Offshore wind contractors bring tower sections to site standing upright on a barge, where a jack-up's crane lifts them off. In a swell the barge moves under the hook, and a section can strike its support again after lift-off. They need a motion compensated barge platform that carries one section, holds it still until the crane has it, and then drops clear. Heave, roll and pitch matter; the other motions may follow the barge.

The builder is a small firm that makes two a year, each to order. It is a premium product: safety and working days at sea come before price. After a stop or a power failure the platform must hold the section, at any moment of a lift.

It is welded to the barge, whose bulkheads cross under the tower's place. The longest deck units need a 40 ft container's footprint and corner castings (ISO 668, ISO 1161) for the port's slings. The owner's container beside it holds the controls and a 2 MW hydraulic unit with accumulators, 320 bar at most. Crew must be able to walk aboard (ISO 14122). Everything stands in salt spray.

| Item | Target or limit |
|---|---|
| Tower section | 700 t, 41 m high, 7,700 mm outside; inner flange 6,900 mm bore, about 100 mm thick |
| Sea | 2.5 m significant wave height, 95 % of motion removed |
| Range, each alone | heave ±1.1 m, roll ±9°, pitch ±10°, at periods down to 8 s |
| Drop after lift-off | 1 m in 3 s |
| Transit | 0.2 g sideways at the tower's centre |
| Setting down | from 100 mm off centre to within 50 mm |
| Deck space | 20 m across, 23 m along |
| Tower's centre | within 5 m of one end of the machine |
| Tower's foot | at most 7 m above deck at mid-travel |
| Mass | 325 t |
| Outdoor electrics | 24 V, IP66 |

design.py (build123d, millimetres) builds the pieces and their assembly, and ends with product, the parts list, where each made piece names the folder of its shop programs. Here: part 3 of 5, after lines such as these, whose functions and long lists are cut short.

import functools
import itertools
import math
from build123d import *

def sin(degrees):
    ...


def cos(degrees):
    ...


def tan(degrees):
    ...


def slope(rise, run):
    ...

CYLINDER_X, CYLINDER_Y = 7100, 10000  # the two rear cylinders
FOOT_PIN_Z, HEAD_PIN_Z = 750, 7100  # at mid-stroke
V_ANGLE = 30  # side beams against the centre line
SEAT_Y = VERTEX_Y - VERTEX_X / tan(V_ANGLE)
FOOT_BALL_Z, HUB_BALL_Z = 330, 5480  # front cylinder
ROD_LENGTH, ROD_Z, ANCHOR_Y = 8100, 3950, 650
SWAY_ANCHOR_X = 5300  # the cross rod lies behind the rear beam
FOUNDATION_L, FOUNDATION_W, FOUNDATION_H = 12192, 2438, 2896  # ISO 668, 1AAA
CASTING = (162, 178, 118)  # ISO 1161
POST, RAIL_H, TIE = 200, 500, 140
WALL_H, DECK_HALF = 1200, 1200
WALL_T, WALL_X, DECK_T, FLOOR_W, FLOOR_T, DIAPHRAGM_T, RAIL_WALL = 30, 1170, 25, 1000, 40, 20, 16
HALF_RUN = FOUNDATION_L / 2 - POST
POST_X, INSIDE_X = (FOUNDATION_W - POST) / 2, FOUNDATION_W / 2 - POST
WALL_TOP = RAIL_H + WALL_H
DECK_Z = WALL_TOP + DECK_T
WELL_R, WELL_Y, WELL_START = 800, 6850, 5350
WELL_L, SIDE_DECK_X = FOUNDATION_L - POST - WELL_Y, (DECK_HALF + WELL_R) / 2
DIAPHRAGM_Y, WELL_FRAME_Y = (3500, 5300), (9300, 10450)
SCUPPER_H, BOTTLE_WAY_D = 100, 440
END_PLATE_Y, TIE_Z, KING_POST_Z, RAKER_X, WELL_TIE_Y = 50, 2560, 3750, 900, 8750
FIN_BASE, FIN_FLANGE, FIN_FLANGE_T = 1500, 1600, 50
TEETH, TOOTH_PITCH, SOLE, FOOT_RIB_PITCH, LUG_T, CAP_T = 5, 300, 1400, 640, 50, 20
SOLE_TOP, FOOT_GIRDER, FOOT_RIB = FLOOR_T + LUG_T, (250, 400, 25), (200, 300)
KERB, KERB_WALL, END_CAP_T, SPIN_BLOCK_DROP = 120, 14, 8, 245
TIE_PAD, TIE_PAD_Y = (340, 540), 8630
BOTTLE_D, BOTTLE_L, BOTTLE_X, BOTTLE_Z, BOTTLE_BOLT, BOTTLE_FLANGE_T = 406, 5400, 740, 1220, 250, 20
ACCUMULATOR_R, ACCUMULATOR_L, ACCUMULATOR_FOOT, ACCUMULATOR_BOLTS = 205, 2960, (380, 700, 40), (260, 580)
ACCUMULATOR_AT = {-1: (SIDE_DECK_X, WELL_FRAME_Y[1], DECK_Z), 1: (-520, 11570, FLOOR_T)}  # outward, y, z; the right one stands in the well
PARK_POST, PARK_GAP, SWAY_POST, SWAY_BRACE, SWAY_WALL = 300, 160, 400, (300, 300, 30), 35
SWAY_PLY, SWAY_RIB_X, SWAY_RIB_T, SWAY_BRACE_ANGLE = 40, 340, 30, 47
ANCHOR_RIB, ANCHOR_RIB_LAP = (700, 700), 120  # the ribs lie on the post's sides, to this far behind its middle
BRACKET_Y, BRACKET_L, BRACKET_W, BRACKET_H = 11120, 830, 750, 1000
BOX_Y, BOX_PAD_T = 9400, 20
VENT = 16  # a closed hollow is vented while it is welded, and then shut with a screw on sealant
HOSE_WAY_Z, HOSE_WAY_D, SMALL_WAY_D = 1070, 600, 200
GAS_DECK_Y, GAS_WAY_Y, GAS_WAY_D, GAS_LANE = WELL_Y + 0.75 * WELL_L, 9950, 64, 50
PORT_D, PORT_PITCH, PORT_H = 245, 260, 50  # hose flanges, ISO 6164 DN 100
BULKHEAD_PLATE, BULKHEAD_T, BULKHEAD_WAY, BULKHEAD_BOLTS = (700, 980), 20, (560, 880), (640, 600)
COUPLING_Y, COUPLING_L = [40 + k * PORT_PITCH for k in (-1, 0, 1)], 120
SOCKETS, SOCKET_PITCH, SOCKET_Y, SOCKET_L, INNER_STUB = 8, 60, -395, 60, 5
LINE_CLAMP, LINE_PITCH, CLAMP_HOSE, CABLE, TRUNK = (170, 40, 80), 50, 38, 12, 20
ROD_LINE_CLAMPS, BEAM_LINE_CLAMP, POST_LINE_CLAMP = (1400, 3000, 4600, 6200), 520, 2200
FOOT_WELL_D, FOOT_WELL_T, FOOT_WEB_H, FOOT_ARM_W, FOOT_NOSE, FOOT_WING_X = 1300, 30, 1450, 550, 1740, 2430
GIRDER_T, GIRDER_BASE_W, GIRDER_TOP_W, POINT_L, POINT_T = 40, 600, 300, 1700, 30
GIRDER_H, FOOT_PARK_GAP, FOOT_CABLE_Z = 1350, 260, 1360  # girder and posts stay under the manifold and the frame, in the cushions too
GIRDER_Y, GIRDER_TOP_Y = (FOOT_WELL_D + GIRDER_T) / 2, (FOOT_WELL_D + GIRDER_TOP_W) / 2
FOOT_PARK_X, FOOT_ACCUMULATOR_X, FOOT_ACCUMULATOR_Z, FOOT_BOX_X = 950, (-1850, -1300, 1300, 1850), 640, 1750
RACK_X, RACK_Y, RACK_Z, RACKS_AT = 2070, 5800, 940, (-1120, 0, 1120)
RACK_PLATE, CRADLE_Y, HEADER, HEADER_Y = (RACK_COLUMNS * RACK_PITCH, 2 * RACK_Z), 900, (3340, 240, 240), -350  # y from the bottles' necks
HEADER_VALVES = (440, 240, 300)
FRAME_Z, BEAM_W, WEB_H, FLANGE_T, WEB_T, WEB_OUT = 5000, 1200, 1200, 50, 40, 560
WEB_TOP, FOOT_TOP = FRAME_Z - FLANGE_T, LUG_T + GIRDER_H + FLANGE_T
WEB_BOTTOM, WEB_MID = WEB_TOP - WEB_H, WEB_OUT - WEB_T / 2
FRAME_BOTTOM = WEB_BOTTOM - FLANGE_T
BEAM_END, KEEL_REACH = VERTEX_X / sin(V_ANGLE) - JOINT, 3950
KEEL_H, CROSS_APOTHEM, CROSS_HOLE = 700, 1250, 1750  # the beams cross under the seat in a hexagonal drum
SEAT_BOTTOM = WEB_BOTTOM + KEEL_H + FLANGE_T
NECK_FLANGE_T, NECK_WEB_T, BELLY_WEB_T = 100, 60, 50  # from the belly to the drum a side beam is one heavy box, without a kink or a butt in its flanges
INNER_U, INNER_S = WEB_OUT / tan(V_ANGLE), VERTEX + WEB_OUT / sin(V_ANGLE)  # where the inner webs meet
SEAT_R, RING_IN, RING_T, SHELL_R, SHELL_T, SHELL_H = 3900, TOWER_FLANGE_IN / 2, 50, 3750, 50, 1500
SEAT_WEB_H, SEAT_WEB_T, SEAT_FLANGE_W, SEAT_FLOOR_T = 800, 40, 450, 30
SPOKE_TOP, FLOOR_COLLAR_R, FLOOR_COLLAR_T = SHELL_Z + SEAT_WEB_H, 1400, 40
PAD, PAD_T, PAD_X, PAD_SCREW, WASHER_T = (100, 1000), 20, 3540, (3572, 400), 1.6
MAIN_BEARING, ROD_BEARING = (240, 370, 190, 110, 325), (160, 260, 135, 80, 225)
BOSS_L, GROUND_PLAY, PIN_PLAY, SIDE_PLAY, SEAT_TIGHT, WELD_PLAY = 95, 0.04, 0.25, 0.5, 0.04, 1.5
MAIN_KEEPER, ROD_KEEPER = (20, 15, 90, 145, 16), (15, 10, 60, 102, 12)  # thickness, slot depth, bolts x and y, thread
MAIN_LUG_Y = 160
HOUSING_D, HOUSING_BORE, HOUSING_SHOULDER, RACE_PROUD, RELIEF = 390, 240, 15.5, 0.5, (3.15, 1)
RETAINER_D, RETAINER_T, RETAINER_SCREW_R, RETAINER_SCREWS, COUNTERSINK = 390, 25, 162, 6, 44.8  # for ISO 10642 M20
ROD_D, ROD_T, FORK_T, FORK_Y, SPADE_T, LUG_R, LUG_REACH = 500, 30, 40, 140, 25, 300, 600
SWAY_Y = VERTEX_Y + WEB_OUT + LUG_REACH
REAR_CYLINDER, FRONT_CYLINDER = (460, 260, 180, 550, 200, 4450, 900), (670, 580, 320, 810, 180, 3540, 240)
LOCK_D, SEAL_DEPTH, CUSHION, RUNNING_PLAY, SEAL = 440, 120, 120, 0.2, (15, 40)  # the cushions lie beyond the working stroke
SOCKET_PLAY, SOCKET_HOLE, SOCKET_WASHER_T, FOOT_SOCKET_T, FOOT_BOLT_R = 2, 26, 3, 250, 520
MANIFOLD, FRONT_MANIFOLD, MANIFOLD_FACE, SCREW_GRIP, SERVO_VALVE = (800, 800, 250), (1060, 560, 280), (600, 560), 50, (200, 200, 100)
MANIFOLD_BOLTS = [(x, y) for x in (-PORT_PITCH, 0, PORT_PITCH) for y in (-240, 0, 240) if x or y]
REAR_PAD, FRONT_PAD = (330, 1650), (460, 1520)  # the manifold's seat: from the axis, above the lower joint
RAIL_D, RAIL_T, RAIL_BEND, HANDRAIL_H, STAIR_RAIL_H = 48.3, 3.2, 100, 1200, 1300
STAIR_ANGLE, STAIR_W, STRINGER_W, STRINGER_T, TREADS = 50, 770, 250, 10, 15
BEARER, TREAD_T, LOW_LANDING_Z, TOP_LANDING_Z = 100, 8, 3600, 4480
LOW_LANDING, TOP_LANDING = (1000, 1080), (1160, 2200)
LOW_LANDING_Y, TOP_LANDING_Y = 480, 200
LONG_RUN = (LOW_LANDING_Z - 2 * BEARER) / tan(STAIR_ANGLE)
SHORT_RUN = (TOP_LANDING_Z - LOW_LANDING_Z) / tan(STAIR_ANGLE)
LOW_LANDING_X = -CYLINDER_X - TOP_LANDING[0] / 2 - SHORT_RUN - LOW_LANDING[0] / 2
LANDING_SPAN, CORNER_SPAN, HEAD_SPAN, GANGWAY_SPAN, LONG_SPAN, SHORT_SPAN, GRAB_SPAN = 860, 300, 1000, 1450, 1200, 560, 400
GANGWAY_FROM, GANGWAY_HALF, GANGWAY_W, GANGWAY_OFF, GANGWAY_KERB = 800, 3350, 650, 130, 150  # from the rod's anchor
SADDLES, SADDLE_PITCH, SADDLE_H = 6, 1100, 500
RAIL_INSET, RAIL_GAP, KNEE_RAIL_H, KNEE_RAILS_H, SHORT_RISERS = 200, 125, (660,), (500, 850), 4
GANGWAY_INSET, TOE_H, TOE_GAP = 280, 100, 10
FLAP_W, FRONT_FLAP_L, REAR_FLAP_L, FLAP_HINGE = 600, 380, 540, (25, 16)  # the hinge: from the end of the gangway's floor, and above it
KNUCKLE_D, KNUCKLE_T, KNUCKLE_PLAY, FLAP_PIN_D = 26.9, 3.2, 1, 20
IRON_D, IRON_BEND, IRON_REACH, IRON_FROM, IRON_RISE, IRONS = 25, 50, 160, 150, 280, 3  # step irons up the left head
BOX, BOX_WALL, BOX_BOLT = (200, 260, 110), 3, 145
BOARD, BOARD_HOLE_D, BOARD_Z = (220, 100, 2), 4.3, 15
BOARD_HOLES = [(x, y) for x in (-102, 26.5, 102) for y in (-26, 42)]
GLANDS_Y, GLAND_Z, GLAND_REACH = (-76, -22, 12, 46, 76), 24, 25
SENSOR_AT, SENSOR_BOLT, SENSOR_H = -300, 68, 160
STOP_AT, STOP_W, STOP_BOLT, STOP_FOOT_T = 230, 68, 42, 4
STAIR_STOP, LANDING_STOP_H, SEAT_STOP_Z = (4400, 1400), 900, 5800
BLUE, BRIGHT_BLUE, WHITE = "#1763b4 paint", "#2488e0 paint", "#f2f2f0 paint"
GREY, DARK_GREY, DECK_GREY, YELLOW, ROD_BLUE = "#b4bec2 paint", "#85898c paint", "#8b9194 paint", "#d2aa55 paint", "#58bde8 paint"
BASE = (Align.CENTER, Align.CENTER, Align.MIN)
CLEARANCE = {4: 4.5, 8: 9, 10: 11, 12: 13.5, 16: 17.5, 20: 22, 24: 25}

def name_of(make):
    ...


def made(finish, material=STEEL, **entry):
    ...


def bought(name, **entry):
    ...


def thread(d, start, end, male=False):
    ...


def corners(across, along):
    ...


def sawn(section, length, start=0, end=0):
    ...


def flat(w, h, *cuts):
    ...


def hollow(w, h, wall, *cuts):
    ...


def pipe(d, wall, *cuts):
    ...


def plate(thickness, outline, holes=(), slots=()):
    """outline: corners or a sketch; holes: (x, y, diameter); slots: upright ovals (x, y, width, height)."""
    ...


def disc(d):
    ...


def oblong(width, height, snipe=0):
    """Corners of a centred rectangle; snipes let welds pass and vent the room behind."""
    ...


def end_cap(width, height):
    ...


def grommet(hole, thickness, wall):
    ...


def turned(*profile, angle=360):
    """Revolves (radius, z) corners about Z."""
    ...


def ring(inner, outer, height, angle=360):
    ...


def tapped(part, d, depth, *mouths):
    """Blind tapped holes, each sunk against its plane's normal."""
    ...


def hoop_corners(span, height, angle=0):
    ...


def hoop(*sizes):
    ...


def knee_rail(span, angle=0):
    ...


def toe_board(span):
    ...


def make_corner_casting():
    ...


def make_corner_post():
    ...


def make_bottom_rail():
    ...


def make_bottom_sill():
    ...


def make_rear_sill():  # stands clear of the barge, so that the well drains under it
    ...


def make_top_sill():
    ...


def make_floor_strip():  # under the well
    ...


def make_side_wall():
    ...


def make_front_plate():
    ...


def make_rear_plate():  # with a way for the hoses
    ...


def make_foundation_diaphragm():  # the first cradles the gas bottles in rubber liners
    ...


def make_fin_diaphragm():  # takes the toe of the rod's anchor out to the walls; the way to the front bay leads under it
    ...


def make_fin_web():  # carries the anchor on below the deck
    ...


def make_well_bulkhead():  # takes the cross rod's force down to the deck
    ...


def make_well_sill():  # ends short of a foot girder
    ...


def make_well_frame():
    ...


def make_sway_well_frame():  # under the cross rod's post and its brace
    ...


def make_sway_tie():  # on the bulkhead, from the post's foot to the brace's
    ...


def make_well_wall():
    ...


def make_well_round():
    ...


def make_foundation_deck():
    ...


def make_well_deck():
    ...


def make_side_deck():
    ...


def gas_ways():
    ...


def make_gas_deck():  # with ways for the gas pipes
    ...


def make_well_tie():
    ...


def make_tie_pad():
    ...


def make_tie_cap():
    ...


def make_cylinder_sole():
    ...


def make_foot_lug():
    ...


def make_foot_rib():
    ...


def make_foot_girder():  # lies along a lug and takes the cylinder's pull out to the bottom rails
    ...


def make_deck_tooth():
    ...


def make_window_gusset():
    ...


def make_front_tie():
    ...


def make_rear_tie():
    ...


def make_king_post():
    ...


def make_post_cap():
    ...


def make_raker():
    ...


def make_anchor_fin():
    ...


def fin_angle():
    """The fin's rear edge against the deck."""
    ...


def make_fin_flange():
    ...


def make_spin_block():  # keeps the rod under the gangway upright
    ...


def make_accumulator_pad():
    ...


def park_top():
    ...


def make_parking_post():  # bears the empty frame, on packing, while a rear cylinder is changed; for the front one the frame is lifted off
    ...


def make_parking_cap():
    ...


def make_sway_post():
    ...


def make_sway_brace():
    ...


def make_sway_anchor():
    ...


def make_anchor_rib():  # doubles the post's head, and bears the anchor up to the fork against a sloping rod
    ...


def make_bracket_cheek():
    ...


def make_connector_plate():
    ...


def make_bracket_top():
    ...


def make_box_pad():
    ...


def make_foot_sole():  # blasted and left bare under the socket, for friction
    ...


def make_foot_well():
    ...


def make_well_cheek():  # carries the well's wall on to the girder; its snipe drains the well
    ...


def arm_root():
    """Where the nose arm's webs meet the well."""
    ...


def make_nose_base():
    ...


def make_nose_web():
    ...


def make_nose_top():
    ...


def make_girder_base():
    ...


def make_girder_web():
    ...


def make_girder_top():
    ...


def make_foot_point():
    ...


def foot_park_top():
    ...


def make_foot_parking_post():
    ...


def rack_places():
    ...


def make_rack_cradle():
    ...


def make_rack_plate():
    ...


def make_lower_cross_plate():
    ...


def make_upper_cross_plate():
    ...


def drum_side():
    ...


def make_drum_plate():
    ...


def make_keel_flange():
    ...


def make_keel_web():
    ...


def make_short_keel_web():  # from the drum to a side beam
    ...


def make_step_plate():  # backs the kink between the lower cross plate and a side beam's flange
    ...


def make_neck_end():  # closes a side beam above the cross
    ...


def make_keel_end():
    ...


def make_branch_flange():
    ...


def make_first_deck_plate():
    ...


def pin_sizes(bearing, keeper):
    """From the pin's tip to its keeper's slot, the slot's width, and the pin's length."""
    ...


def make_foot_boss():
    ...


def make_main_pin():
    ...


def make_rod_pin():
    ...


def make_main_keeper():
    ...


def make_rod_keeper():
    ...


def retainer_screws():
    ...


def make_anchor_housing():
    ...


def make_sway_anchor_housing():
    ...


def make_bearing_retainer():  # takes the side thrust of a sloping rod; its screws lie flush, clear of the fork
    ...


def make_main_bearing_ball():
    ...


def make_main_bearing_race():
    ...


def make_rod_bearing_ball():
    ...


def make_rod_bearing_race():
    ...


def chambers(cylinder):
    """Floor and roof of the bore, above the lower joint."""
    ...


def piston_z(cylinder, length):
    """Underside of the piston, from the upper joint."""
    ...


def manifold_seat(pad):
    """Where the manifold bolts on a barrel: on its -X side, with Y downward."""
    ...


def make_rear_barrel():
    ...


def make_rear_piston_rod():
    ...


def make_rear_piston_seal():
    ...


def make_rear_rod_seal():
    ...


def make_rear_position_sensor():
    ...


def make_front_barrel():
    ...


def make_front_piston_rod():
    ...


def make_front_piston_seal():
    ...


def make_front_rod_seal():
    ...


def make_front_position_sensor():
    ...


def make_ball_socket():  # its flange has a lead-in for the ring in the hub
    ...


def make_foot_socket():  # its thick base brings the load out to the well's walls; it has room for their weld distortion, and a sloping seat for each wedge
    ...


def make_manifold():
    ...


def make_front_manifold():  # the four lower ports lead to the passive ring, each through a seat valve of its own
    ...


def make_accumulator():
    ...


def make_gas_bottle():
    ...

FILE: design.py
@bought("gas header on legs for two banks of bottles and four accumulators, 350 bar, with a proportional fail-shut valve DN 100 to each bank, relief valves and two compressor ports, 24 V 30 W", material="steel", finish=BLUE, grams=1300000)
def make_gas_header():
    with BuildPart() as header:
        with Locations((0, 0, RACK_Z)):
            Box(*HEADER)
        with Locations((0, 0, RACK_Z + HEADER[2] / 2)):
            Box(*HEADER_VALVES, align=BASE)
        with GridLocations(HEADER[0] - 100, 1, 2, 1):
            Box(100, 100, RACK_Z, align=BASE)
            Box(200, 300, CAP_T, align=BASE)
    return header.part


@bought("bulkhead with six hose flanges ISO 6164 DN 100, four couplings DN 25 and four multipole sockets IP67", material="stainless steel 316", finish="stainless steel", grams=300000)
def make_supply_bulkhead():
    with BuildPart() as bulkhead:
        Box(*BULKHEAD_PLATE, BULKHEAD_T, align=BASE)
        with Locations(*((0, y, -INNER_STUB) for y in COUPLING_Y)), GridLocations(PORT_PITCH, 1, 2, 1):
            Cylinder(PORT_D / 2, COUPLING_L, align=BASE)
        with Locations((0, SOCKET_Y, -INNER_STUB)), GridLocations(SOCKET_PITCH, 1, SOCKETS, 1):
            Cylinder(20, SOCKET_L, align=BASE)
        with Locations(*corners(*BULKHEAD_BOLTS)):
            Hole(CLEARANCE[16] / 2)
    return bulkhead.part


@bought("pipe clamp DIN 3015 for two hoses of 38 and a cable of 12, with rubber inserts, on a weld plate", material="steel", finish="zinc steel", grams=1200)
def make_line_clamp():
    with BuildPart() as clamp:
        Box(*LINE_CLAMP, align=BASE)
        with BuildSketch(Plane.XZ):
            for x, d in ((-LINE_PITCH, CLAMP_HOSE), (0, CABLE), (LINE_PITCH, CLAMP_HOSE)):
                with Locations((x, LINE_CLAMP[2] / 2)):
                    Circle(d / 2 + 0.25)
        extrude(amount=LINE_CLAMP[1], both=True, mode=Mode.SUBTRACT)
    return clamp.part


@bought("rubber edge grommet for a hole of 600 in a plate of 30", material="rubber EPDM", finish="black rubber")
def make_hose_grommet():
    return grommet(HOSE_WAY_D, WALL_T, 12)


@bought("rubber grommet for a hole of 200 in a plate of 30", material="rubber EPDM", finish="black rubber")
def make_small_grommet():
    return grommet(SMALL_WAY_D, SEAT_FLOOR_T, 8)


@bought("rubber grommet for a hole of 64 in a plate of 25 and a pipe of 48", material="rubber EPDM", finish="black rubber")
def make_pipe_grommet():
    return grommet(GAS_WAY_D, DECK_T, 7.75)


@bought("rubber edge liner for a hole of 440 in a plate of 20 and a bottle of 406", material="rubber EPDM", finish="black rubber")
def make_bottle_liner():
    return grommet(BOTTLE_WAY_D, DIAPHRAGM_T, (BOTTLE_WAY_D - BOTTLE_D - 0.5) / 2)


# Stairs, landings and gangway

@made(WHITE)
def make_long_stringer():
    return flat(STRINGER_W, STRINGER_T, LONG_RUN / cos(STAIR_ANGLE), STAIR_ANGLE - 90, STAIR_ANGLE)


@made(WHITE)
def make_short_stringer():
    return flat(STRINGER_W, STRINGER_T, SHORT_RUN / cos(STAIR_ANGLE), STAIR_ANGLE, STAIR_ANGLE)


@made(DECK_GREY)
def make_stair_tread():
    return flat(220, TREAD_T, STAIR_W)


@made(WHITE)
def make_low_landing_side():
    return hollow(BEARER, BEARER, 5, LOW_LANDING[1] - 2 * END_CAP_T)


@made(WHITE)
def make_low_landing_end():
    return hollow(BEARER, BEARER, 5, LOW_LANDING[0] - 2 * BEARER)


@made(DECK_GREY)
def make_low_landing_floor():
    return plate(TREAD_T, oblong(LOW_LANDING[0] - 60, LOW_LANDING[1] - 60))


@made(WHITE)
def make_top_landing_side():
    return hollow(BEARER, BEARER, 5, TOP_LANDING[1] - 2 * END_CAP_T)


@made(WHITE)
def make_top_landing_end():
    return hollow(BEARER, BEARER, 5, TOP_LANDING[0] - 2 * BEARER)


@made(DECK_GREY)
def make_top_landing_floor():
    return plate(TREAD_T, oblong(TOP_LANDING[0] - 60, TOP_LANDING[1]))


@made(WHITE)
def make_bearer_cap():
    return end_cap(BEARER, BEARER)


@made(WHITE)
def make_landing_stool():  # one on each side of the king post's vent
    return flat(BEARER, CAP_T, TOP_LANDING_Z - TREAD_T - BEARER - KING_POST_Z - CAP_T)

def strut_lean():
    """Reach and rise of the strut from the foundation's edge to the low landing."""
    return -CYLINDER_X - POST_X - (LOW_LANDING_X + (LOW_LANDING[0] - BEARER) / 2), LOW_LANDING_Z - TREAD_T - BEARER - DECK_Z


@made(WHITE)
def make_landing_strut():
    reach, rise = strut_lean()
    return hollow(80, 80, 5, math.hypot(reach, rise), *[slope(rise, reach) - 90] * 2)


@made(WHITE)
def make_gangway_saddle():
    left, right = GANGWAY_OFF - GANGWAY_W / 2 - TREAD_T, GANGWAY_OFF + GANGWAY_W / 2 + TREAD_T
    return plate(15, [(left, 100), (280, 100), (right, SADDLE_H - 60), (right, SADDLE_H), (left, SADDLE_H)], [(0, 0, ROD_D)])


@made(DECK_GREY)
def make_gangway_floor():
    return flat(GANGWAY_W, TREAD_T, GANGWAY_HALF)


@made(WHITE)
def make_gangway_kerb():
    with BuildPart() as kerb:
        add(flat(GANGWAY_KERB, TREAD_T, GANGWAY_HALF))
        with Locations((FLAP_HINGE[0], TREAD_T + FLAP_HINGE[1] - GANGWAY_KERB / 2)):
            Hole(FLAP_PIN_D / 2)
    return kerb.part


@made(DECK_GREY)
def make_front_flap():  # bridges the moving gap, and slides on its landing
    return flat(FLAP_W, TREAD_T, FRONT_FLAP_L)


@made(DECK_GREY)
def make_rear_flap():
    return flat(FLAP_W, TREAD_T, REAR_FLAP_L)


@made(DECK_GREY)
def make_flap_knuckle():
    return pipe(KNUCKLE_D, KNUCKLE_T, GANGWAY_W - 2 * KNUCKLE_PLAY)


@made(WHITE)
def make_flap_pin():
    return sawn(disc(FLAP_PIN_D), GANGWAY_W + 4 * TREAD_T)


@made(WHITE)
def make_step_iron():
    with BuildPart() as iron:
        with BuildLine():
            FilletPolyline(*hoop_corners(GRAB_SPAN, IRON_REACH), radius=IRON_BEND)
        with BuildSketch(Plane.XZ):
            Circle(IRON_D / 2)
        sweep()
    return iron.part


@made(WHITE)
def make_landing_rail():
    return hoop(LANDING_SPAN, HANDRAIL_H)


@made(WHITE)
def make_corner_rail():
    return hoop(CORNER_SPAN, HANDRAIL_H)


@made(WHITE)
def make_head_rail():
    return hoop(HEAD_SPAN, HANDRAIL_H)


@made(WHITE)
def make_gangway_rail():
    return hoop(GANGWAY_SPAN, HANDRAIL_H)


@made(WHITE)
def make_long_stair_rail():
    return hoop(LONG_SPAN, STAIR_RAIL_H, STAIR_ANGLE)


@made(WHITE)
def make_short_stair_rail():
    return hoop(SHORT_SPAN, STAIR_RAIL_H, STAIR_ANGLE)


@made(WHITE)
def make_grab_rail():
    return hoop(GRAB_SPAN, HANDRAIL_H)


@made(WHITE)
def make_rail_cap():
    return plate(END_CAP_T, disc(RAIL_D - RAIL_T))


@made(WHITE)
def make_landing_knee_rail():
    return knee_rail(LANDING_SPAN)


@made(WHITE)
def make_corner_knee_rail():
    return knee_rail(CORNER_SPAN)


@made(WHITE)
def make_head_knee_rail():
    return knee_rail(HEAD_SPAN)


@made(WHITE)
def make_gangway_knee_rail():
    return knee_rail(GANGWAY_SPAN)


@made(WHITE)
def make_long_knee_rail():
    return knee_rail(LONG_SPAN, STAIR_ANGLE)


@made(WHITE)
def make_short_knee_rail():
    return knee_rail(SHORT_SPAN, STAIR_ANGLE)


@made(WHITE)
def make_landing_toe_board():
    return toe_board(LANDING_SPAN)


@made(WHITE)
def make_head_toe_board():
    return toe_board(HEAD_SPAN)


# Electrics

ENCLOSURE = "stainless junction box 260 x 200 x 110, IP66, with clear lid and cable glands"


@bought(ENCLOSURE, material="stainless steel 316", finish="stainless steel",
        threads=[thread(4, (-y, x, BOARD_Z), (-y, x, BOX_WALL)) for x, y in BOARD_HOLES])
def make_junction_box():
    with BuildPart() as box:
        Box(*BOX, align=BASE)
        offset(amount=-BOX_WALL, openings=box.faces().sort_by(Axis.Z)[-1])
        Box(60, 2 * BOX_BOLT + 30, BOX_WALL, align=BASE)
        with Locations((0, BOX_BOLT), (0, -BOX_BOLT)):
            Hole(CLEARANCE[10] / 2)
        with Locations(*((-y, x, BOX_WALL) for x, y in BOARD_HOLES)):
            Cylinder(4, BOARD_Z - BOX_WALL, align=BASE)
            Cylinder(2, BOARD_Z - BOX_WALL, align=BASE, mode=Mode.SUBTRACT)
        for y, d in zip(GLANDS_Y, (TRUNK, *[CABLE] * 4)):
            with Locations(Location((BOX[0] / 2 - BOX_WALL, y, GLAND_Z), (0, 90, 0))):
                Cylinder(d / 2 + 8, BOX_WALL + GLAND_REACH, align=BASE)
                Cylinder(d / 2 + 0.5, BOX_WALL + GLAND_REACH, align=BASE, mode=Mode.SUBTRACT)
    return box.part


@bought(ENCLOSURE, material="PC", finish="clear")
def make_junction_box_lid():
    with BuildPart() as lid:
        Box(*BOX[:2], 2 * BOX_WALL, align=BASE)
        chamfer(lid.faces().sort_by(Axis.Z)[-1].edges(), 2)
    return lid.part


@made("green", "FR4")
def make_valve_board():
    with BuildPart() as board:
        Box(*BOARD, align=BASE)
        with Locations(*BOARD_HOLES):
            Hole(BOARD_HOLE_D / 2)
    return board.part


@bought("motion reference unit, 24 V 12 W, IP66", material="aluminium", finish="#d8762a paint", grams=2400)
def make_motion_sensor():
    with BuildPart() as unit:
        with BuildSketch():
            SlotCenterToCenter(2 * SENSOR_BOLT, 30)
            with Locations((SENSOR_BOLT, 0), (-SENSOR_BOLT, 0)):
                Circle(CLEARANCE[10] / 2, mode=Mode.SUBTRACT)
        extrude(amount=BOX_WALL)
        Cylinder(52, SENSOR_H - 20, align=BASE)
        Cylinder(12, SENSOR_H, align=BASE)
    return unit.part


@bought("deck stop button in a housing, IP66, latching mushroom head, two NC contacts 24 V 6 A", material="PC", finish="#e0c020 plastic", grams=220)
def make_emergency_stop():
    with BuildPart() as station:
        Box(STOP_W, STOP_W, 53, align=BASE)
        Box(30, 2 * STOP_BOLT + 14, STOP_FOOT_T, align=BASE)
        with Locations((0, STOP_BOLT), (0, -STOP_BOLT)):
            Hole(CLEARANCE[4] / 2)
        add(turned((0, 53), (14, 53), (14, 75), (20, 75), (20, 86), (14, 92), (0, 92)))
    return station.part


def stop_pad():
    return tapped(plate(BOX_PAD_T, oblong(100, 140, 10)), 4, 10, *(Plane((0, side * STOP_BOLT, BOX_PAD_T / 2)) for side in (-1, 1)))


@made(WHITE)
def make_stop_pad():
    return stop_pad()


@made(BLUE, folder="stop_pad")
def make_wall_stop_pad():
    return stop_pad()


# Screws; the origin is under the head. Stainless ones are A4-80, and all are set with thread locker.

def hexagon_bolt(d, length, flats, head):
    with BuildPart() as bolt:
        with BuildSketch():
            RegularPolygon(flats / 2, 6, major_radius=False)
        extrude(amount=head)
        Cylinder(d / 2, length, align=(Align.CENTER, Align.CENTER, Align.MAX))
    return bolt.part


def socket_screw(d, length, head, key):
    with BuildPart() as screw:
        add(turned((0, -length), (d / 2, -length), (d / 2, 0), (head / 2, 0), (head / 2, d), (0, d)))
        with BuildSketch(Plane.XY.offset(d)):
            RegularPolygon(key / 2, 6, major_radius=False)
        extrude(amount=-d / 2, mode=Mode.SUBTRACT)
    return screw.part


@bought("ISO4017 M10x20", finish="stainless steel")
def make_box_bolt():
    return hexagon_bolt(10, 20, 16, 6.4)


@bought("ISO4017 M8x50", finish="stainless steel")
def make_pad_bolt():
    return hexagon_bolt(8, 50, 13, 5.3)


@bought("ISO7089 M8", finish="stainless steel")
def make_pad_washer():
    return ring(4.2, 8, WASHER_T)


@bought("ISO4017 M12x30", finish="stainless steel")
def make_rod_keeper_bolt():
    return hexagon_bolt(12, 30, 18, 7.5)


@bought("ISO4017 M12x40", finish="stainless steel")
def make_cover_bolt():
    return hexagon_bolt(12, 40, 18, 7.5)


@bought("ISO4017 M16x40", finish="stainless steel")
def make_flange_bolt():
    return hexagon_bolt(16, 40, 24, 10)


@bought("ISO4017 M24x80", finish="stainless steel")
def make_accumulator_bolt():
    return hexagon_bolt(24, 80, 36, 15)


@bought("ISO4762 M20x60", finish="stainless steel")
def make_hub_screw():
    return socket_screw(20, 60, 30, 17)


@bought("ISO4762 M20x80", finish="stainless steel")
def make_cylinder_screw():
    return socket_screw(20, 80, 30, 17)


@bought("ISO7089 M20", finish="stainless steel")
def make_socket_washer():
    return ring(10.5, 18.5, SOCKET_WASHER_T)


@bought("countersunk socket screw ISO 10642 M20 x 50, A4-80", material="stainless steel 316", finish="stainless steel", threads=[thread(20, (0, 0, 10 - COUNTERSINK / 2), (0, 0, -50), male=True)])
def make_retainer_screw():  # its origin is on top of the head
    with BuildPart() as screw:
        add(turned((0, -50), (10, -50), (10, 10 - COUNTERSINK / 2), (20.2, 20.2 - COUNTERSINK / 2), (20.2, 0), (0, 0)))
        with BuildSketch():
            RegularPolygon(6, 6, major_radius=False)
        extrude(amount=-6, mode=Mode.SUBTRACT)
    return screw.part


@bought("socket cap screw ISO 4762 M24 x 90, grade 10.9, zinc flake", material="steel", finish="zinc steel", threads=[thread(24, (0, 0, 0), (0, 0, -90), male=True)])
def make_manifold_screw():
    return socket_screw(24, 90, 36, 19)


@bought("ISO4762 M4x12", finish="stainless steel")
def make_small_screw():
    return socket_screw(4, 12, 7, 3)


@bought("ISO4026 M16x16", finish="stainless steel")
def make_vent_plug():  # its origin is on its top face
    with BuildPart() as plug:
        add(turned((0, -VENT), (VENT / 2 - 0.6, -VENT), (VENT / 2, 0.6 - VENT), (VENT / 2, 0), (0, 0)))
        with BuildSketch():
            RegularPolygon(4, 6, major_radius=False)
        extrude(amount=-6.2, mode=Mode.SUBTRACT)
    return plug.part


@bought("ISO7040 M24", finish="stainless steel")
def make_slide_nut():
    with BuildPart() as nut:
        with BuildSketch():
            RegularPolygon(18, 6, major_radius=False)
            Circle(12, mode=Mode.SUBTRACT)
        extrude(amount=21.5)
        add(ring(12, 16.9, 28.7))
    return nut.part


# Places

UP, DOWN, RIGHT, LEFT, REAR, FRONT = (0, 0, 1), (0, 0, -1), (1, 0, 0), (-1, 0, 0), (0, 1, 0), (0, -1, 0)
SIDES = (-1, 1)
OVER = Rot(180, 0, 0)
SEAT = Pos(0, SEAT_Y, 0)
WELD_GAP, SEAM_AREA = 1.0, 50
COPIES, BODIES, JOINS, STEPS, MOUNTED = {}, {"barge": []}, [], [], []


def level(x, y, z, heading=0, hand=1):
    """Lying flat with X along the heading; hand -1 turns it over."""
    return Pos(x, y, z) * Rot(0, 0, heading) * Rot(90 - 90 * hand, 0, 0)


def upright(x, y, z, heading=0, tilt=0):
    """On edge, with X along the heading and raised by tilt."""
    return Pos(x, y, z) * Rot(0, 0, heading) * Rot(90, 0, 0) * Rot(0, 0, tilt)


def standing(x, y, z):
    return upright(x, y, z, 0, 90)


def turn_by(place, way):
    return Plane(place).from_local_coords(way) - place.position


def point(place, *at):
    return [round(v, 3) + 0 for v in Plane(place).from_local_coords(at)]


def direction(place, way):
    return [round(v, 6) + 0 for v in turn_by(place, way)]


class Copy:
    def __init__(self, make, place, body):
        same = COPIES.setdefault(make, [])
        same.append(place * make())
        self.make, self.name, self.solid = make, f"{name_of(make)}-{len(same)}", same[-1]
        box = self.solid.bounding_box(optimal=False)
        self.low, self.high = tuple(box.min), tuple(box.max)
        BODIES.setdefault(body, []).append(self.name)
        if abs(self.low[2]) < 0.5:
            MOUNTED.append(self.name)

    @functools.cached_property
    def flats(self):
        return [(face, face.normal_at(), face.center()) for face in self.solid.faces().filter_by(GeomType.PLANE)]

    def near(self, other):
        return all(a < d + WELD_GAP and c < b + WELD_GAP for a, b, c, d in zip(self.low, self.high, other.low, other.high))

    def touches(self, other):
        """Whether the two meet along a seam, and not just corner to corner."""
        if not self.near(other):
            return False
        facing = [(a, b) for a, n, p in self.flats for b, m, q in other.flats if n.dot(m) < -0.99999 and abs(n.dot(p - q)) < 0.01]
        if facing:
            return any(a.area - sum(rest.area for rest in (a - b).faces()) > SEAM_AREA for a, b in facing)
        return self.solid.distance_to(other.solid) < WELD_GAP

    def reach(self, way):
        return sum(max(a * w, b * w) for a, b, w in zip(self.low, self.high, way))


class Group:
    """Pieces that are put together aside, in the order of the calls. A way is the side that a piece comes from, or a list of moves that ends in that side."""
    count = itertools.count(1)

    def __init__(self, name, body, at=Location()):
        self.name, self.body, self.at = f"{name} {next(self.count)}", body, at
        self.copies, self.welded, self.steps = [], [], []

    def step(self, names, copies, way, frame=None):
        *moves, out = [turn_by(self.at * (frame or Location()), move) for move in (way if isinstance(way, list) else [way])]
        out = out.normalized()
        there = max((c.reach(out) for c in self.copies), default=-math.inf)
        travel = round(max(there + max(c.reach(-out) for c in copies) - sum(m.dot(out) for m in moves), 0)) + 20
        listed_as = lambda v: [round(k, 6) + 0 for k in v]
        self.steps.append({"put": names, **({"path": [listed_as(m) for m in (*moves, out * travel)]} if moves else {"from": listed_as(out), "travel": travel})})
        self.copies += copies

    def seam(self, copies):
        """Arc welds wherever the new pieces meet those that are there."""
        # a seam inside a closed box is welded through a manhole, or through slots that are not drawn
        JOINS.extend([new.name, old.name, "weld"] for new in copies for old in self.welded if {new.make, old.make} not in NO_SEAM and new.touches(old))
        self.welded += copies

    def fit(self, make, way, *places, frame=None):
        """Puts copies without a weld; with a frame, places and way are given in it."""
        copies = [Copy(make, self.at * (frame or Location()) * place, self.body) for place in places]
        for copy in copies:
            self.step([copy.name], [copy], way, frame)
        return copies

    def weld(self, make, way, *places, frame=None):
        copies = self.fit(make, way, *places, frame=frame)
        for copy in copies:
            self.seam([copy])
        return copies

    def unit(self, way, *parts, frame=None):
        """The parts of one bought unit, as (piece, place, body), in one step."""
        copies = [Copy(make, self.at * (frame or Location()) * place, body) for make, place, body in parts]
        self.step([c.name for c in copies], copies, way, frame)
        return copies

    def take(self, other, way, welded=False):
        STEPS.append({"group": other.name, "steps": other.steps})
        self.step(["@" + other.name], other.copies, way)
        if welded:
            self.seam(other.welded)
        else:
            self.welded += other.welded * (other.body == self.body)


NO_SEAM = [{make_keel_web}, {make_short_keel_web}, {make_branch_flange}, {make_branch_flange, make_first_deck_plate},
           {make_top_landing_floor, make_landing_rail}, {make_top_landing_floor, make_corner_rail}]


# Joints that recur

def weld_bosses(group, joint, make, bearing):
    """They go in from between the lugs, and are welded on a mandrel through both."""
    for frame in (joint, joint * Rot(0, 180, 0)):
        group.weld(make, [(0, 0, -60), REAR], Pos(0, 0, bearing[2] / 2 + SIDE_PLAY), frame=frame)


def pin_up(group, joint, main, then=None):
    """Pin, keeper and its bolts, from the joint's +Z; then: the way on, where a wall stands in line."""
    pin, keeper, bolt, bearing, sizes = (make_main_pin, make_main_keeper, make_flange_bolt, MAIN_BEARING, MAIN_KEEPER) if main else (make_rod_pin, make_rod_keeper, make_rod_keeper_bolt, ROD_BEARING, ROD_KEEPER)
    face, (thickness, depth, x, y, _) = bearing[2] / 2 + SIDE_PLAY + BOSS_L, sizes
    out = lambda far: [(0, 0, far), then] if then else [UP]
    group.fit(pin, out(560), Pos(0, 0, face - pin_sizes(bearing, sizes)[0]), frame=joint)
    group.fit(keeper, [(0, depth + 2, 0), *out(220)], Pos(0, 0, face + thickness / 2), frame=joint)
    group.fit(bolt, out(220), *(Pos(side * x, y, face + thickness) for side in SIDES), frame=joint)


def house_bearing(group, joint, housing, rod):
    """The race is pressed to the housing's shoulder and clamped by a retainer."""
    race, _ = group.unit(UP, (make_rod_bearing_race, Pos(), group.body), (make_rod_bearing_ball, Pos(), rod), frame=joint)
    face = ROD_BEARING[3] / 2
    group.fit(make_bearing_retainer, UP, Pos(0, 0, face + RETAINER_T / 2), frame=joint)
    group.fit(make_retainer_screw, UP, *(Pos(x, y, face + RETAINER_T) for x, y in retainer_screws()), frame=joint)
    JOINS.append([race.name, housing.name, "press"])


def weld_capped(group, make, cap, place, length):
    """A hollow section that lies along the place's X, closed at both ends."""
    group.weld(make, UP, Pos(), frame=place)
    group.weld(cap, UP, *(Pos(x, 0, 0) * Rot(0, 90, 0) for x in (-END_CAP_T / 2, length + END_CAP_T / 2)), frame=place)


def weld_housing(group, joint, make, way=DOWN):
    """Welded all round, on both sides of the plate that it sits in."""
    housing, = group.fit(make, way, Pos(0, 0, -ROD_BEARING[3] / 2 - HOUSING_SHOULDER), frame=joint)
    JOINS.extend([housing.name, old.name, "weld"] for old in group.welded if housing.near(old) and housing.solid.distance_to(old.solid) < WELD_GAP)
    return housing


def railing(group, place, rail, span, knee=None, heights=(), angle=0, hung=False, toe=None):
    """A hoop with its knee rails, and a toe board on its -Z side; one that hangs on the side of its support has capped legs."""
    panel = Group("railing", group.body, group.at * place)
    panel.weld(rail, UP, Pos())
    panel.weld(knee, UP, *(Pos(RAIL_D / 2, height + RAIL_D / 2 * tan(angle), 0) * Rot(0, 0, angle) for height in heights))
    if toe:
        panel.weld(toe, DOWN, Pos(-RAIL_D / 2, hung * (BEARER + TREAD_T) + TOE_GAP + TOE_H / 2, -(RAIL_D + TREAD_T) / 2))
    if hung:
        panel.weld(make_rail_cap, FRONT, *(upright(x, x * tan(angle) - END_CAP_T / 2, 0) for x in (0, span)))
    group.take(panel, UP, welded=True)


def landing_railing(group, x, y, z, heading, corner=False):
    rail, span, knee, toe = (make_corner_rail, CORNER_SPAN, make_corner_knee_rail, None) if corner else (make_landing_rail, LANDING_SPAN, make_landing_knee_rail, make_landing_toe_board)
    railing(group, upright(x, y, z, heading) * Pos(-span / 2, 0, 0), rail, span, knee, KNEE_RAIL_H, hung=True, toe=toe)


def fit_stop(group, pad):
    group.fit(make_emergency_stop, UP, Pos(0, 0, BOX_PAD_T / 2), frame=pad)
    group.fit(make_small_screw, UP, *(Pos(0, side * STOP_BOLT, BOX_PAD_T / 2 + STOP_FOOT_T) for side in SIDES), frame=pad)


def fit_box(group, pad, sensor=True):
    top = pad * Pos(0, 0, BOX_PAD_T / 2)
    group.fit(make_junction_box, UP, top)
    group.fit(make_box_bolt, UP, *(top * Pos(0, side * BOX_BOLT, BOX_WALL) for side in SIDES))
    board = top * level(0, 0, BOARD_Z, 90)
    group.fit(make_valve_board, UP, board)
    group.fit(make_small_screw, UP, *(board * Pos(x, y, BOARD[2]) for x, y in BOARD_HOLES))
    group.fit(make_junction_box_lid, UP, top * Pos(0, 0, BOX[2]))
    fit_stop(group, pad * Pos(0, STOP_AT, 0))
    if sensor:
        group.fit(make_motion_sensor, UP, top * Pos(0, SENSOR_AT, 0))
        group.fit(make_box_bolt, UP, *(top * Pos(side * SENSOR_BOLT, SENSOR_AT, BOX_WALL) for side in SIDES))


def fit_accumulator(group, pad):
    group.fit(make_accumulator, UP, Pos(0, 0, LUG_T / 2), frame=pad)
    group.fit(make_accumulator_bolt, UP, *(Pos(x, y, LUG_T / 2 + ACCUMULATOR_FOOT[2]) for x, y in corners(*ACCUMULATOR_BOLTS)), frame=pad)


def fit_bottle(group, place):
    group.fit(make_gas_bottle, UP, Pos(), frame=place)
    group.fit(make_flange_bolt, UP, *(Pos(0, up * BOTTLE_BOLT, BOTTLE_FLANGE_T) for up in SIDES), frame=place)


def gas_deck(side):
    return level(side * (CYLINDER_X + SIDE_DECK_X), GAS_DECK_Y, WALL_TOP + DECK_T / 2, 90 + 90 * side)


def corner(side):
    """A rear corner: X along its bisector."""
    return level(side * CYLINDER_X, CYLINDER_Y, 0, -90 - side * (90 - V_ANGLE))


def surge_joint(side, y):
    return upright(side * CYLINDER_X, y, ROD_Z, 90 * side)


def sway_joint(x):
    return level(x, SWAY_Y, ROD_Z, 180)


def box_place(side):
    if side:
        return level(side * (CYLINDER_X + SIDE_DECK_X), BOX_Y, DECK_Z + BOX_PAD_T / 2, 90 + 90 * side)
    return SEAT * level(FOOT_BOX_X, GIRDER_TOP_Y, FOOT_TOP + BOX_PAD_T / 2, 90)


RACK = Pos(RACK_X, RACK_Y, 0)
BULKHEAD = upright(-CYLINDER_X - WALL_X - (WALL_T + BRACKET_W) / 2, BRACKET_Y + BRACKET_L, WALL_TOP - BRACKET_H / 2, 180)
STAIR_STOP_PAD = upright(-CYLINDER_X - WALL_X - (WALL_T + BOX_PAD_T) / 2, *STAIR_STOP, -90)
LANDING_STOP_PAD = upright(-CYLINDER_X - LANDING_SPAN / 2, TOP_LANDING_Y - (TOP_LANDING[1] - BOX_PAD_T) / 2, TOP_LANDING_Z + LANDING_STOP_H, 180)
SEAT_STOP_PAD = SEAT * upright(0, SHELL_R + SHELL_T + BOX_PAD_T / 2, SEAT_STOP_Z, 180)
GANGWAY = Pos(GANGWAY_OFF - CYLINDER_X, ANCHOR_Y + GANGWAY_FROM + GANGWAY_HALF, ROD_Z + SADDLE_H + TREAD_T)  # the middle of its floor
FLAPS = {"front flap": (-1, make_front_flap, FRONT_FLAP_L, "Top landing floor-1"), "rear flap": (1, make_rear_flap, REAR_FLAP_L, "Head landing-1")}
ROD_OF = {-1: "left rod", 1: "right rod", 0: "cross rod"}
NUMBER_OF = {-1: 1, 1: 2, 0: 3}

# The three foundations

def foundation(side):
    g = Group("foundation", "barge", Pos(side * CYLINDER_X, 0, 0))
    own = g.at.inverse()
    ends, wall_z, deck_z = (POST / 2, FOUNDATION_L - POST / 2), RAIL_H + WALL_H / 2, WALL_TOP + DECK_T / 2
    runs = [(s, y) for y in (POST, FOUNDATION_L / 2) for s in SIDES]
    g.weld(make_bottom_sill, UP, upright(-INSIDE_X, ends[0], RAIL_H / 2))
    g.weld(make_corner_post, UP, *(standing(s * POST_X, ends[0], CASTING[2] + CAP_T) for s in SIDES))
    g.weld(make_bottom_rail, UP, *(upright(s * POST_X, y, RAIL_H / 2, 90) for s, y in runs))
    g.weld(make_corner_post, UP, *(standing(s * POST_X, ends[1], CASTING[2] + CAP_T) for s in SIDES))
    g.weld(make_rear_sill, UP, upright(-INSIDE_X, ends[1], (RAIL_H + SCUPPER_H) / 2))
    for way, z in ((DOWN, CASTING[2] + CAP_T / 2), (UP, FOUNDATION_H - CASTING[2] - CAP_T / 2)):
        g.weld(make_post_cap, way, *(Pos(s * POST_X, y, z) for s in SIDES for y in ends))
    for way, y in ((FRONT, CASTING[1] / 2), (REAR, FOUNDATION_L - CASTING[1] / 2)):
        g.weld(make_corner_casting, way, *(Pos(s * (FOUNDATION_W - CASTING[0]) / 2, y, z) for s in SIDES for z in (CASTING[2] / 2, FOUNDATION_H - CASTING[2] / 2)))
    g.weld(make_floor_strip, UP, *(level(s * (INSIDE_X - FLOOR_W / 2), FOUNDATION_L / 2, FLOOR_T / 2, 90) for s in SIDES))
    stool = own * corner(side)
    g.weld(make_cylinder_sole, UP, stool * Pos(0, 0, SOLE_TOP - LUG_T / 2))
    g.weld(make_foot_lug, UP, *(stool * upright(0, s * MAIN_LUG_Y, FOOT_PIN_Z) for s in SIDES))
    beside = (MAIN_LUG_Y + (LUG_T + FOOT_GIRDER[0]) / 2) / cos(V_ANGLE)
    g.weld(make_foot_girder, UP, *(level(-side * INSIDE_X, CYLINDER_Y - INSIDE_X * tan(V_ANGLE) + s * beside, SOLE_TOP + FOOT_GIRDER[1] / 2, 90 - side * (90 - V_ANGLE), side) for s in SIDES))
    g.weld(make_foot_rib, UP, *(stool * upright(x, y, SOLE_TOP + FOOT_GIRDER[1], math.copysign(90, y)) for x, y in corners(FOOT_RIB_PITCH, 2 * MAIN_LUG_Y + LUG_T)))
    weld_bosses(g, stool * upright(0, 0, FOOT_PIN_Z), make_foot_boss, MAIN_BEARING)
    if side > 0:
        g.weld(make_well_sill, UP, upright(0, SWAY_Y, 0))
    g.weld(make_side_wall, UP, *(upright(s * WALL_X, POST + k * HALF_RUN / 2, wall_z, 90) for s in SIDES for k in range(4)))
    g.weld(make_foundation_diaphragm, UP, *(upright(0, y, 0) for y in DIAPHRAGM_Y))
    g.weld(make_fin_diaphragm, UP, upright(0, POST + FIN_BASE, 0))
    g.weld(make_fin_web, UP, upright(0, 0, 0, 90))
    for y in (*WELL_FRAME_Y, SWAY_Y):
        g.weld(make_sway_well_frame if (side, y) == (1, SWAY_Y) else make_well_frame, UP, *(upright(s * (WALL_X + WELL_R + WALL_T / 2) / 2, y, wall_z) for s in SIDES))
    g.weld(make_well_wall, UP, *(upright(s * (WELL_R + WALL_T / 2), WELL_Y + k * WELL_L / 2, wall_z, 90) for s in SIDES for k in range(2)))
    g.weld(make_well_round, UP, level(0, WELL_Y, RAIL_H, 180))
    if side > 0:
        g.weld(make_well_bulkhead, UP, upright(0, SWAY_Y, 0))
    g.weld(make_front_plate, FRONT, upright(0, END_PLATE_Y, 0))
    g.weld(make_rear_plate, REAR, upright(0, FOUNDATION_L - END_PLATE_Y, 0))
    g.weld(make_top_sill, UP, *(level(-INSIDE_X, y, DECK_Z - POST / 2) for y in ends))
    g.weld(make_foundation_deck, UP, *(level(s * DECK_HALF / 2, y, deck_z, 90) for y in (POST, (POST + WELL_START) / 2) for s in SIDES))
    g.weld(make_well_deck, UP, level(0, WELL_Y, deck_z), level(0, WELL_Y, deck_z, 180, -1))
    g.weld(make_side_deck, UP, *(level(s * SIDE_DECK_X, WELL_Y, deck_z, 90) for s in SIDES), level(-side * SIDE_DECK_X, WELL_Y + WELL_L / 2, deck_z, 90))
    g.weld(make_gas_deck, UP, own * gas_deck(side))
    g.weld(make_tie_pad, UP, *(Pos(s * SIDE_DECK_X, TIE_PAD_Y, DECK_Z + CAP_T / 2) for s in SIDES))
    weld_capped(g, make_well_tie, make_tie_cap, level(-SIDE_DECK_X, WELL_TIE_Y, DECK_Z + CAP_T + KERB / 2), 2 * SIDE_DECK_X)
    g.weld(make_deck_tooth, FRONT, *(upright((k - TEETH // 2) * TOOTH_PITCH, 0, 0, -90) for k in range(TEETH)))
    g.weld(make_rear_tie, UP, level(-INSIDE_X, ends[1], TIE_Z))
    g.weld(make_king_post, UP, standing(0, ends[0], DECK_Z))
    g.weld(make_post_cap, UP, Pos(0, ends[0], KING_POST_Z + CAP_T / 2))
    g.weld(make_front_tie, UP, *(level(s * POST / 2, ends[0], TIE_Z, 90 - 90 * s) for s in SIDES))
    g.weld(make_raker, FRONT, *(upright(s * RAKER_X, ends[0], TIE_Z + TIE / 2, 90 + 90 * s, 45) for s in SIDES))
    g.weld(make_window_gusset, FRONT, *(upright(s * INSIDE_X, ends[0], z, 90 + 90 * s, tilt) for s in SIDES for z, tilt in ((DECK_Z, 0), (TIE_Z - TIE / 2, -90))))
    g.weld(make_anchor_fin, UP, upright(0, ANCHOR_Y, ROD_Z, 90))
    g.weld(make_fin_flange, UP, upright(0, POST + FIN_BASE + FIN_FLANGE_T / 2 / sin(fin_angle()), DECK_Z, -90, fin_angle()))
    anchors = [(own * surge_joint(side, ANCHOR_Y), ROD_OF[side])]
    g.weld(make_parking_post, UP, standing(-side * SIDE_DECK_X, WELL_FRAME_Y[0], DECK_Z))
    g.weld(make_parking_cap, UP, Pos(-side * SIDE_DECK_X, WELL_FRAME_Y[0], park_top() + CAP_T / 2))
    out, y, z = ACCUMULATOR_AT[side]
    pad = Pos(side * out, y, z + LUG_T / 2)
    g.weld(make_accumulator_pad, UP, pad)
    g.weld(make_box_pad, UP, own * box_place(side))
    if side > 0:
        g.weld(make_sway_tie, UP, Pos(-WELL_R, SWAY_Y, deck_z))
        g.weld(make_sway_post, UP, standing(-SIDE_DECK_X, SWAY_Y, DECK_Z))
        g.weld(make_sway_brace, UP, upright(SIDE_DECK_X, SWAY_Y, DECK_Z, 180, SWAY_BRACE_ANGLE))
        g.weld(make_sway_anchor, UP, *(own * Pos(SWAY_ANCHOR_X, SWAY_Y, ROD_Z + s * SWAY_PLY / 2) for s in SIDES))
        for s in SIDES:
            g.weld(make_anchor_rib, (0, s, 0), upright(ANCHOR_RIB_LAP - SIDE_DECK_X, SWAY_Y + s * (SWAY_POST + SWAY_RIB_T) / 2, ROD_Z - SWAY_PLY, 0, 180))
        g.weld(make_line_clamp, LEFT, upright(-SIDE_DECK_X - SWAY_POST / 2, SWAY_Y, POST_LINE_CLAMP, -90))
        g.fit(make_hose_grommet, [(0, 50, 0), UP], upright(0, SWAY_Y, HOSE_WAY_Z))
        anchors.append((own * sway_joint(SWAY_ANCHOR_X), ROD_OF[0]))
    else:
        for s in SIDES:
            g.weld(make_spin_block, (s, 0, 0), level(s * LUG_T / 2, ANCHOR_Y, ROD_Z - SPIN_BLOCK_DROP, 90 - 90 * s))
        g.weld(make_wall_stop_pad, LEFT, own * STAIR_STOP_PAD)
        g.weld(make_bracket_cheek, LEFT, own * BULKHEAD * Pos(0, 0, DIAPHRAGM_T / 2 - BRACKET_L))
        g.weld(make_connector_plate, LEFT, own * BULKHEAD * Pos(0, 0, -DIAPHRAGM_T / 2))
        g.weld(make_bracket_top, UP, Pos(-DECK_HALF - (BRACKET_W - WALL_T / 2) / 2, BRACKET_Y + BRACKET_L / 2, deck_z))
    vents = [Pos(0, ends[0], KING_POST_Z + CAP_T), Pos(-side * SIDE_DECK_X, WELL_FRAME_Y[0], park_top() + CAP_T), *[Pos(-SIDE_DECK_X, SWAY_Y, ROD_Z + SWAY_PLY)] * (side > 0)]
    g.fit(make_vent_plug, UP, *vents, *(Pos(s * POST_X, y, FOUNDATION_H - CASTING[2]) for s in SIDES for y in ends))
    g.fit(make_vent_plug, DOWN, *(Pos(s * POST_X, y, CASTING[2]) * OVER for s in SIDES for y in ends))
    housings = [weld_housing(g, joint, make) for (joint, _), make in zip(anchors, (make_anchor_housing, make_sway_anchor_housing))]
    for (joint, rod), housing in zip(anchors, housings):
        house_bearing(g, joint, housing, rod)
    g.fit(make_hose_grommet, REAR, upright(0, FOUNDATION_L - END_PLATE_Y, HOSE_WAY_Z))
    g.fit(make_pipe_grommet, UP, *(own * gas_deck(side) * Pos(x, y, 0) for x, y in gas_ways()))
    for s in SIDES:  # a liner is carried in from the well, under its round wall and through a manhole
        way_in = [(0, 100, 0), (-s * BOTTLE_X, 0, wall_z - BOTTLE_Z), (0, 2100, 0), (0, 0, (RAIL_H + FLOOR_T) / 2 - wall_z), (0, 1500, 0), UP]
        g.fit(make_bottle_liner, way_in, upright(s * BOTTLE_X, DIAPHRAGM_Y[0], BOTTLE_Z))
    for s in SIDES:
        fit_bottle(g, upright(s * BOTTLE_X, END_PLATE_Y - WALL_T / 2, BOTTLE_Z))
    fit_accumulator(g, pad)
    fit_box(g, own * box_place(side))
    if side < 0:
        g.fit(make_supply_bulkhead, [(0, 2 * INNER_STUB, 0), LEFT], own * BULKHEAD)
        g.fit(make_flange_bolt, REAR, *(own * BULKHEAD * Pos(x, y, BULKHEAD_T) for x, y in corners(*BULKHEAD_BOLTS)))
        fit_stop(g, own * STAIR_STOP_PAD)
    return g


def front_foot():
    g = Group("front foot", "barge", SEAT)
    web_z, top = LUG_T + FOOT_WEB_H / 2, LUG_T + FOOT_WEB_H
    g.weld(make_foot_sole, UP, Pos(0, 0, LUG_T / 2))
    g.weld(make_nose_base, UP, level(0, -FOOT_NOSE, LUG_T / 2, 90))
    g.weld(make_girder_base, UP, *(level(s * SOLE / 2, GIRDER_Y, LUG_T / 2, 90 - 90 * s) for s in SIDES))
    g.weld(make_foot_well, UP, level(0, 0, LUG_T, 180))
    g.weld(make_well_cheek, UP, *(upright(s * (FOOT_WELL_D - FOOT_WELL_T) / 2, 0, LUG_T, 90) for s in SIDES))
    g.weld(make_girder_web, UP, *(upright(s * FOOT_WING_X / 2, GIRDER_Y, LUG_T + GIRDER_H / 2) for s in SIDES))
    g.weld(make_nose_web, UP, *(upright(s * (FOOT_ARM_W / 2 - 1.5 * WEB_T), -(FOOT_NOSE + arm_root()) / 2, web_z, 90) for s in SIDES))
    g.weld(make_foot_point, UP, *(upright(0, -FOOT_NOSE - POINT_T / 2, 0, heading) for heading in (0, 180)),
           *(upright(s * (FOOT_WING_X + POINT_T / 2), GIRDER_Y, 0, heading) for s in SIDES for heading in (90, -90)))
    g.weld(make_nose_top, UP, level(0, -FOOT_NOSE, top + FLANGE_T / 2, 90))
    g.weld(make_girder_top, UP, level(-FOOT_WING_X, GIRDER_TOP_Y, FOOT_TOP - FLANGE_T / 2))
    g.weld(make_foot_parking_post, UP, *(standing(s * FOOT_PARK_X, GIRDER_TOP_Y, FOOT_TOP) for s in SIDES))
    g.weld(make_parking_cap, UP, *(Pos(s * FOOT_PARK_X, GIRDER_TOP_Y, foot_park_top() + CAP_T / 2) for s in SIDES))
    g.fit(make_vent_plug, UP, *(Pos(s * FOOT_PARK_X, GIRDER_TOP_Y, foot_park_top() + CAP_T) for s in SIDES))
    pads = [upright(x, GIRDER_Y + (GIRDER_T + LUG_T) / 2, FOOT_ACCUMULATOR_Z, 180) for x in FOOT_ACCUMULATOR_X]
    g.weld(make_accumulator_pad, REAR, *pads)
    g.weld(make_box_pad, UP, SEAT.inverse() * box_place(0))
    for pad in pads:
        fit_accumulator(g, pad)
    fit_box(g, SEAT.inverse() * box_place(0), sensor=False)
    return g


def gas_rack(along):
    g = Group("gas rack", "barge", RACK * Pos(along, 0, 0))
    for make, y, thickness in ((make_rack_cradle, CRADLE_Y, DIAPHRAGM_T), (make_rack_plate, BOTTLE_L - WALL_T / 2, WALL_T)):
        g.weld(make, UP, upright(0, y, 0))
        g.weld(make_deck_tooth, UP, *(upright(0, y + s * thickness / 2, 0, 90 * s) for s in SIDES))
    g.fit(make_bottle_liner, FRONT, *(upright(x, CRADLE_Y, z) for x, z in rack_places()))
    for x, z in rack_places():
        fit_bottle(g, upright(x, BOTTLE_L, z, 180))
    return g


# Main cylinders

def cylinder_parts(number, cylinder, length, barrel, rod, piston_seal, rod_seal, sensor):
    fixed, moving = f"barrel {number}", f"piston {number}"
    return [(barrel, Pos(), fixed), (rod, Pos(0, 0, length), moving), (piston_seal, Pos(0, 0, length + piston_z(cylinder, length) + cylinder[4] / 2), moving),
            (rod_seal, Pos(0, 0, chambers(cylinder)[1] + SEAL_DEPTH), fixed), (sensor, Pos(0, 0, chambers(cylinder)[0]), fixed)]


def fit_manifold(group, make, pad):
    seat = manifold_seat(pad).location
    group.fit(make, UP, Pos(), frame=seat)
    group.fit(make_manifold_screw, UP, *(Pos(x, y, SCREW_GRIP) for x, y in MANIFOLD_BOLTS), frame=seat)


def rear_cylinder(side):
    number, length = NUMBER_OF[side], HEAD_PIN_Z - FOOT_PIN_Z
    g = Group("rear cylinder", f"barrel {number}", corner(side) * Pos(0, 0, FOOT_PIN_Z))
    barrel, rod, *_ = g.unit(UP, *cylinder_parts(number, REAR_CYLINDER, length, make_rear_barrel, make_rear_piston_rod, make_rear_piston_seal, make_rear_rod_seal, make_rear_position_sensor))
    for holder, z, race_body, ball_body in ((barrel, 0, g.body, "barge"), (rod, length, f"piston {number}", "frame")):
        race, _ = g.unit(UP, (make_main_bearing_race, Pos(), race_body), (make_main_bearing_ball, Pos(), ball_body), frame=upright(0, 0, z))
        JOINS.append([race.name, holder.name, "press"])
    fit_manifold(g, make_manifold, REAR_PAD)
    return g


FRONT_FOOT_BALL = SEAT * level(0, 0, FOOT_BALL_Z, -90)


def front_cylinder():
    g, length = Group("front cylinder", "barrel 3", FRONT_FOOT_BALL), HUB_BALL_Z - FOOT_BALL_Z
    g.unit(UP, *cylinder_parts(3, FRONT_CYLINDER, length, make_front_barrel, make_front_piston_rod, make_front_piston_seal, make_front_rod_seal, make_front_position_sensor),
           (make_foot_socket, Pos(), "barge"), (make_ball_socket, Pos(0, 0, length) * OVER, "frame"))
    fit_manifold(g, make_front_manifold, FRONT_PAD)
    return g


# The moving frame

def cross():
    g, middle = Group("cross", "frame", SEAT), WEB_BOTTOM + KEEL_H / 2
    necks, keels = ([Rot(0, 0, heading + hand * V_ANGLE) for hand in SIDES] for heading in (90, -90))

    def flanges(make, z):
        g.weld(make, UP, *(level(0, 0, z, half) for half in (0, 180)))
        g.weld(make_keel_flange, UP, *(arm * Pos(CROSS_APOTHEM, 0, z) for arm in keels))

    g.weld(make_lower_cross_plate, UP, *(level(0, 0, FRAME_BOTTOM - FLANGE_T / 2, half) for half in (0, 180)))
    flanges(make_lower_cross_plate, FRAME_BOTTOM + FLANGE_T / 2)
    g.weld(make_drum_plate, UP, *(Rot(0, 0, 2 * V_ANGLE * k) * level(INNER_U - FLANGE_T / 2, -drum_side() / 2, middle, 90) for k in range(6)))
    g.weld(make_keel_web, UP, *(arm * Pos(INNER_U, s * WEB_MID, middle) for arm in keels for s in SIDES))
    g.weld(make_short_keel_web, UP, *(arm * Pos(INNER_U, s * (WEB_OUT - NECK_WEB_T / 2), middle) for arm in necks for s in SIDES))
    g.weld(make_step_plate, UP, *(arm * upright(CROSS_APOTHEM - FLANGE_T / 2, 0, middle, 90) for arm in necks))
    flanges(make_upper_cross_plate, SEAT_BOTTOM - FLANGE_T / 2)
    for arm in keels:
        g.weld(make_keel_end, RIGHT, upright(KEEL_REACH + WEB_T / 2, 0, middle, 90), frame=arm)
    g.weld(make_neck_end, UP, *(arm * upright(CROSS_APOTHEM - FLANGE_T / 2, 0, (SEAT_BOTTOM + SPOKE_TOP) / 2, 90) for arm in necks))
    return g
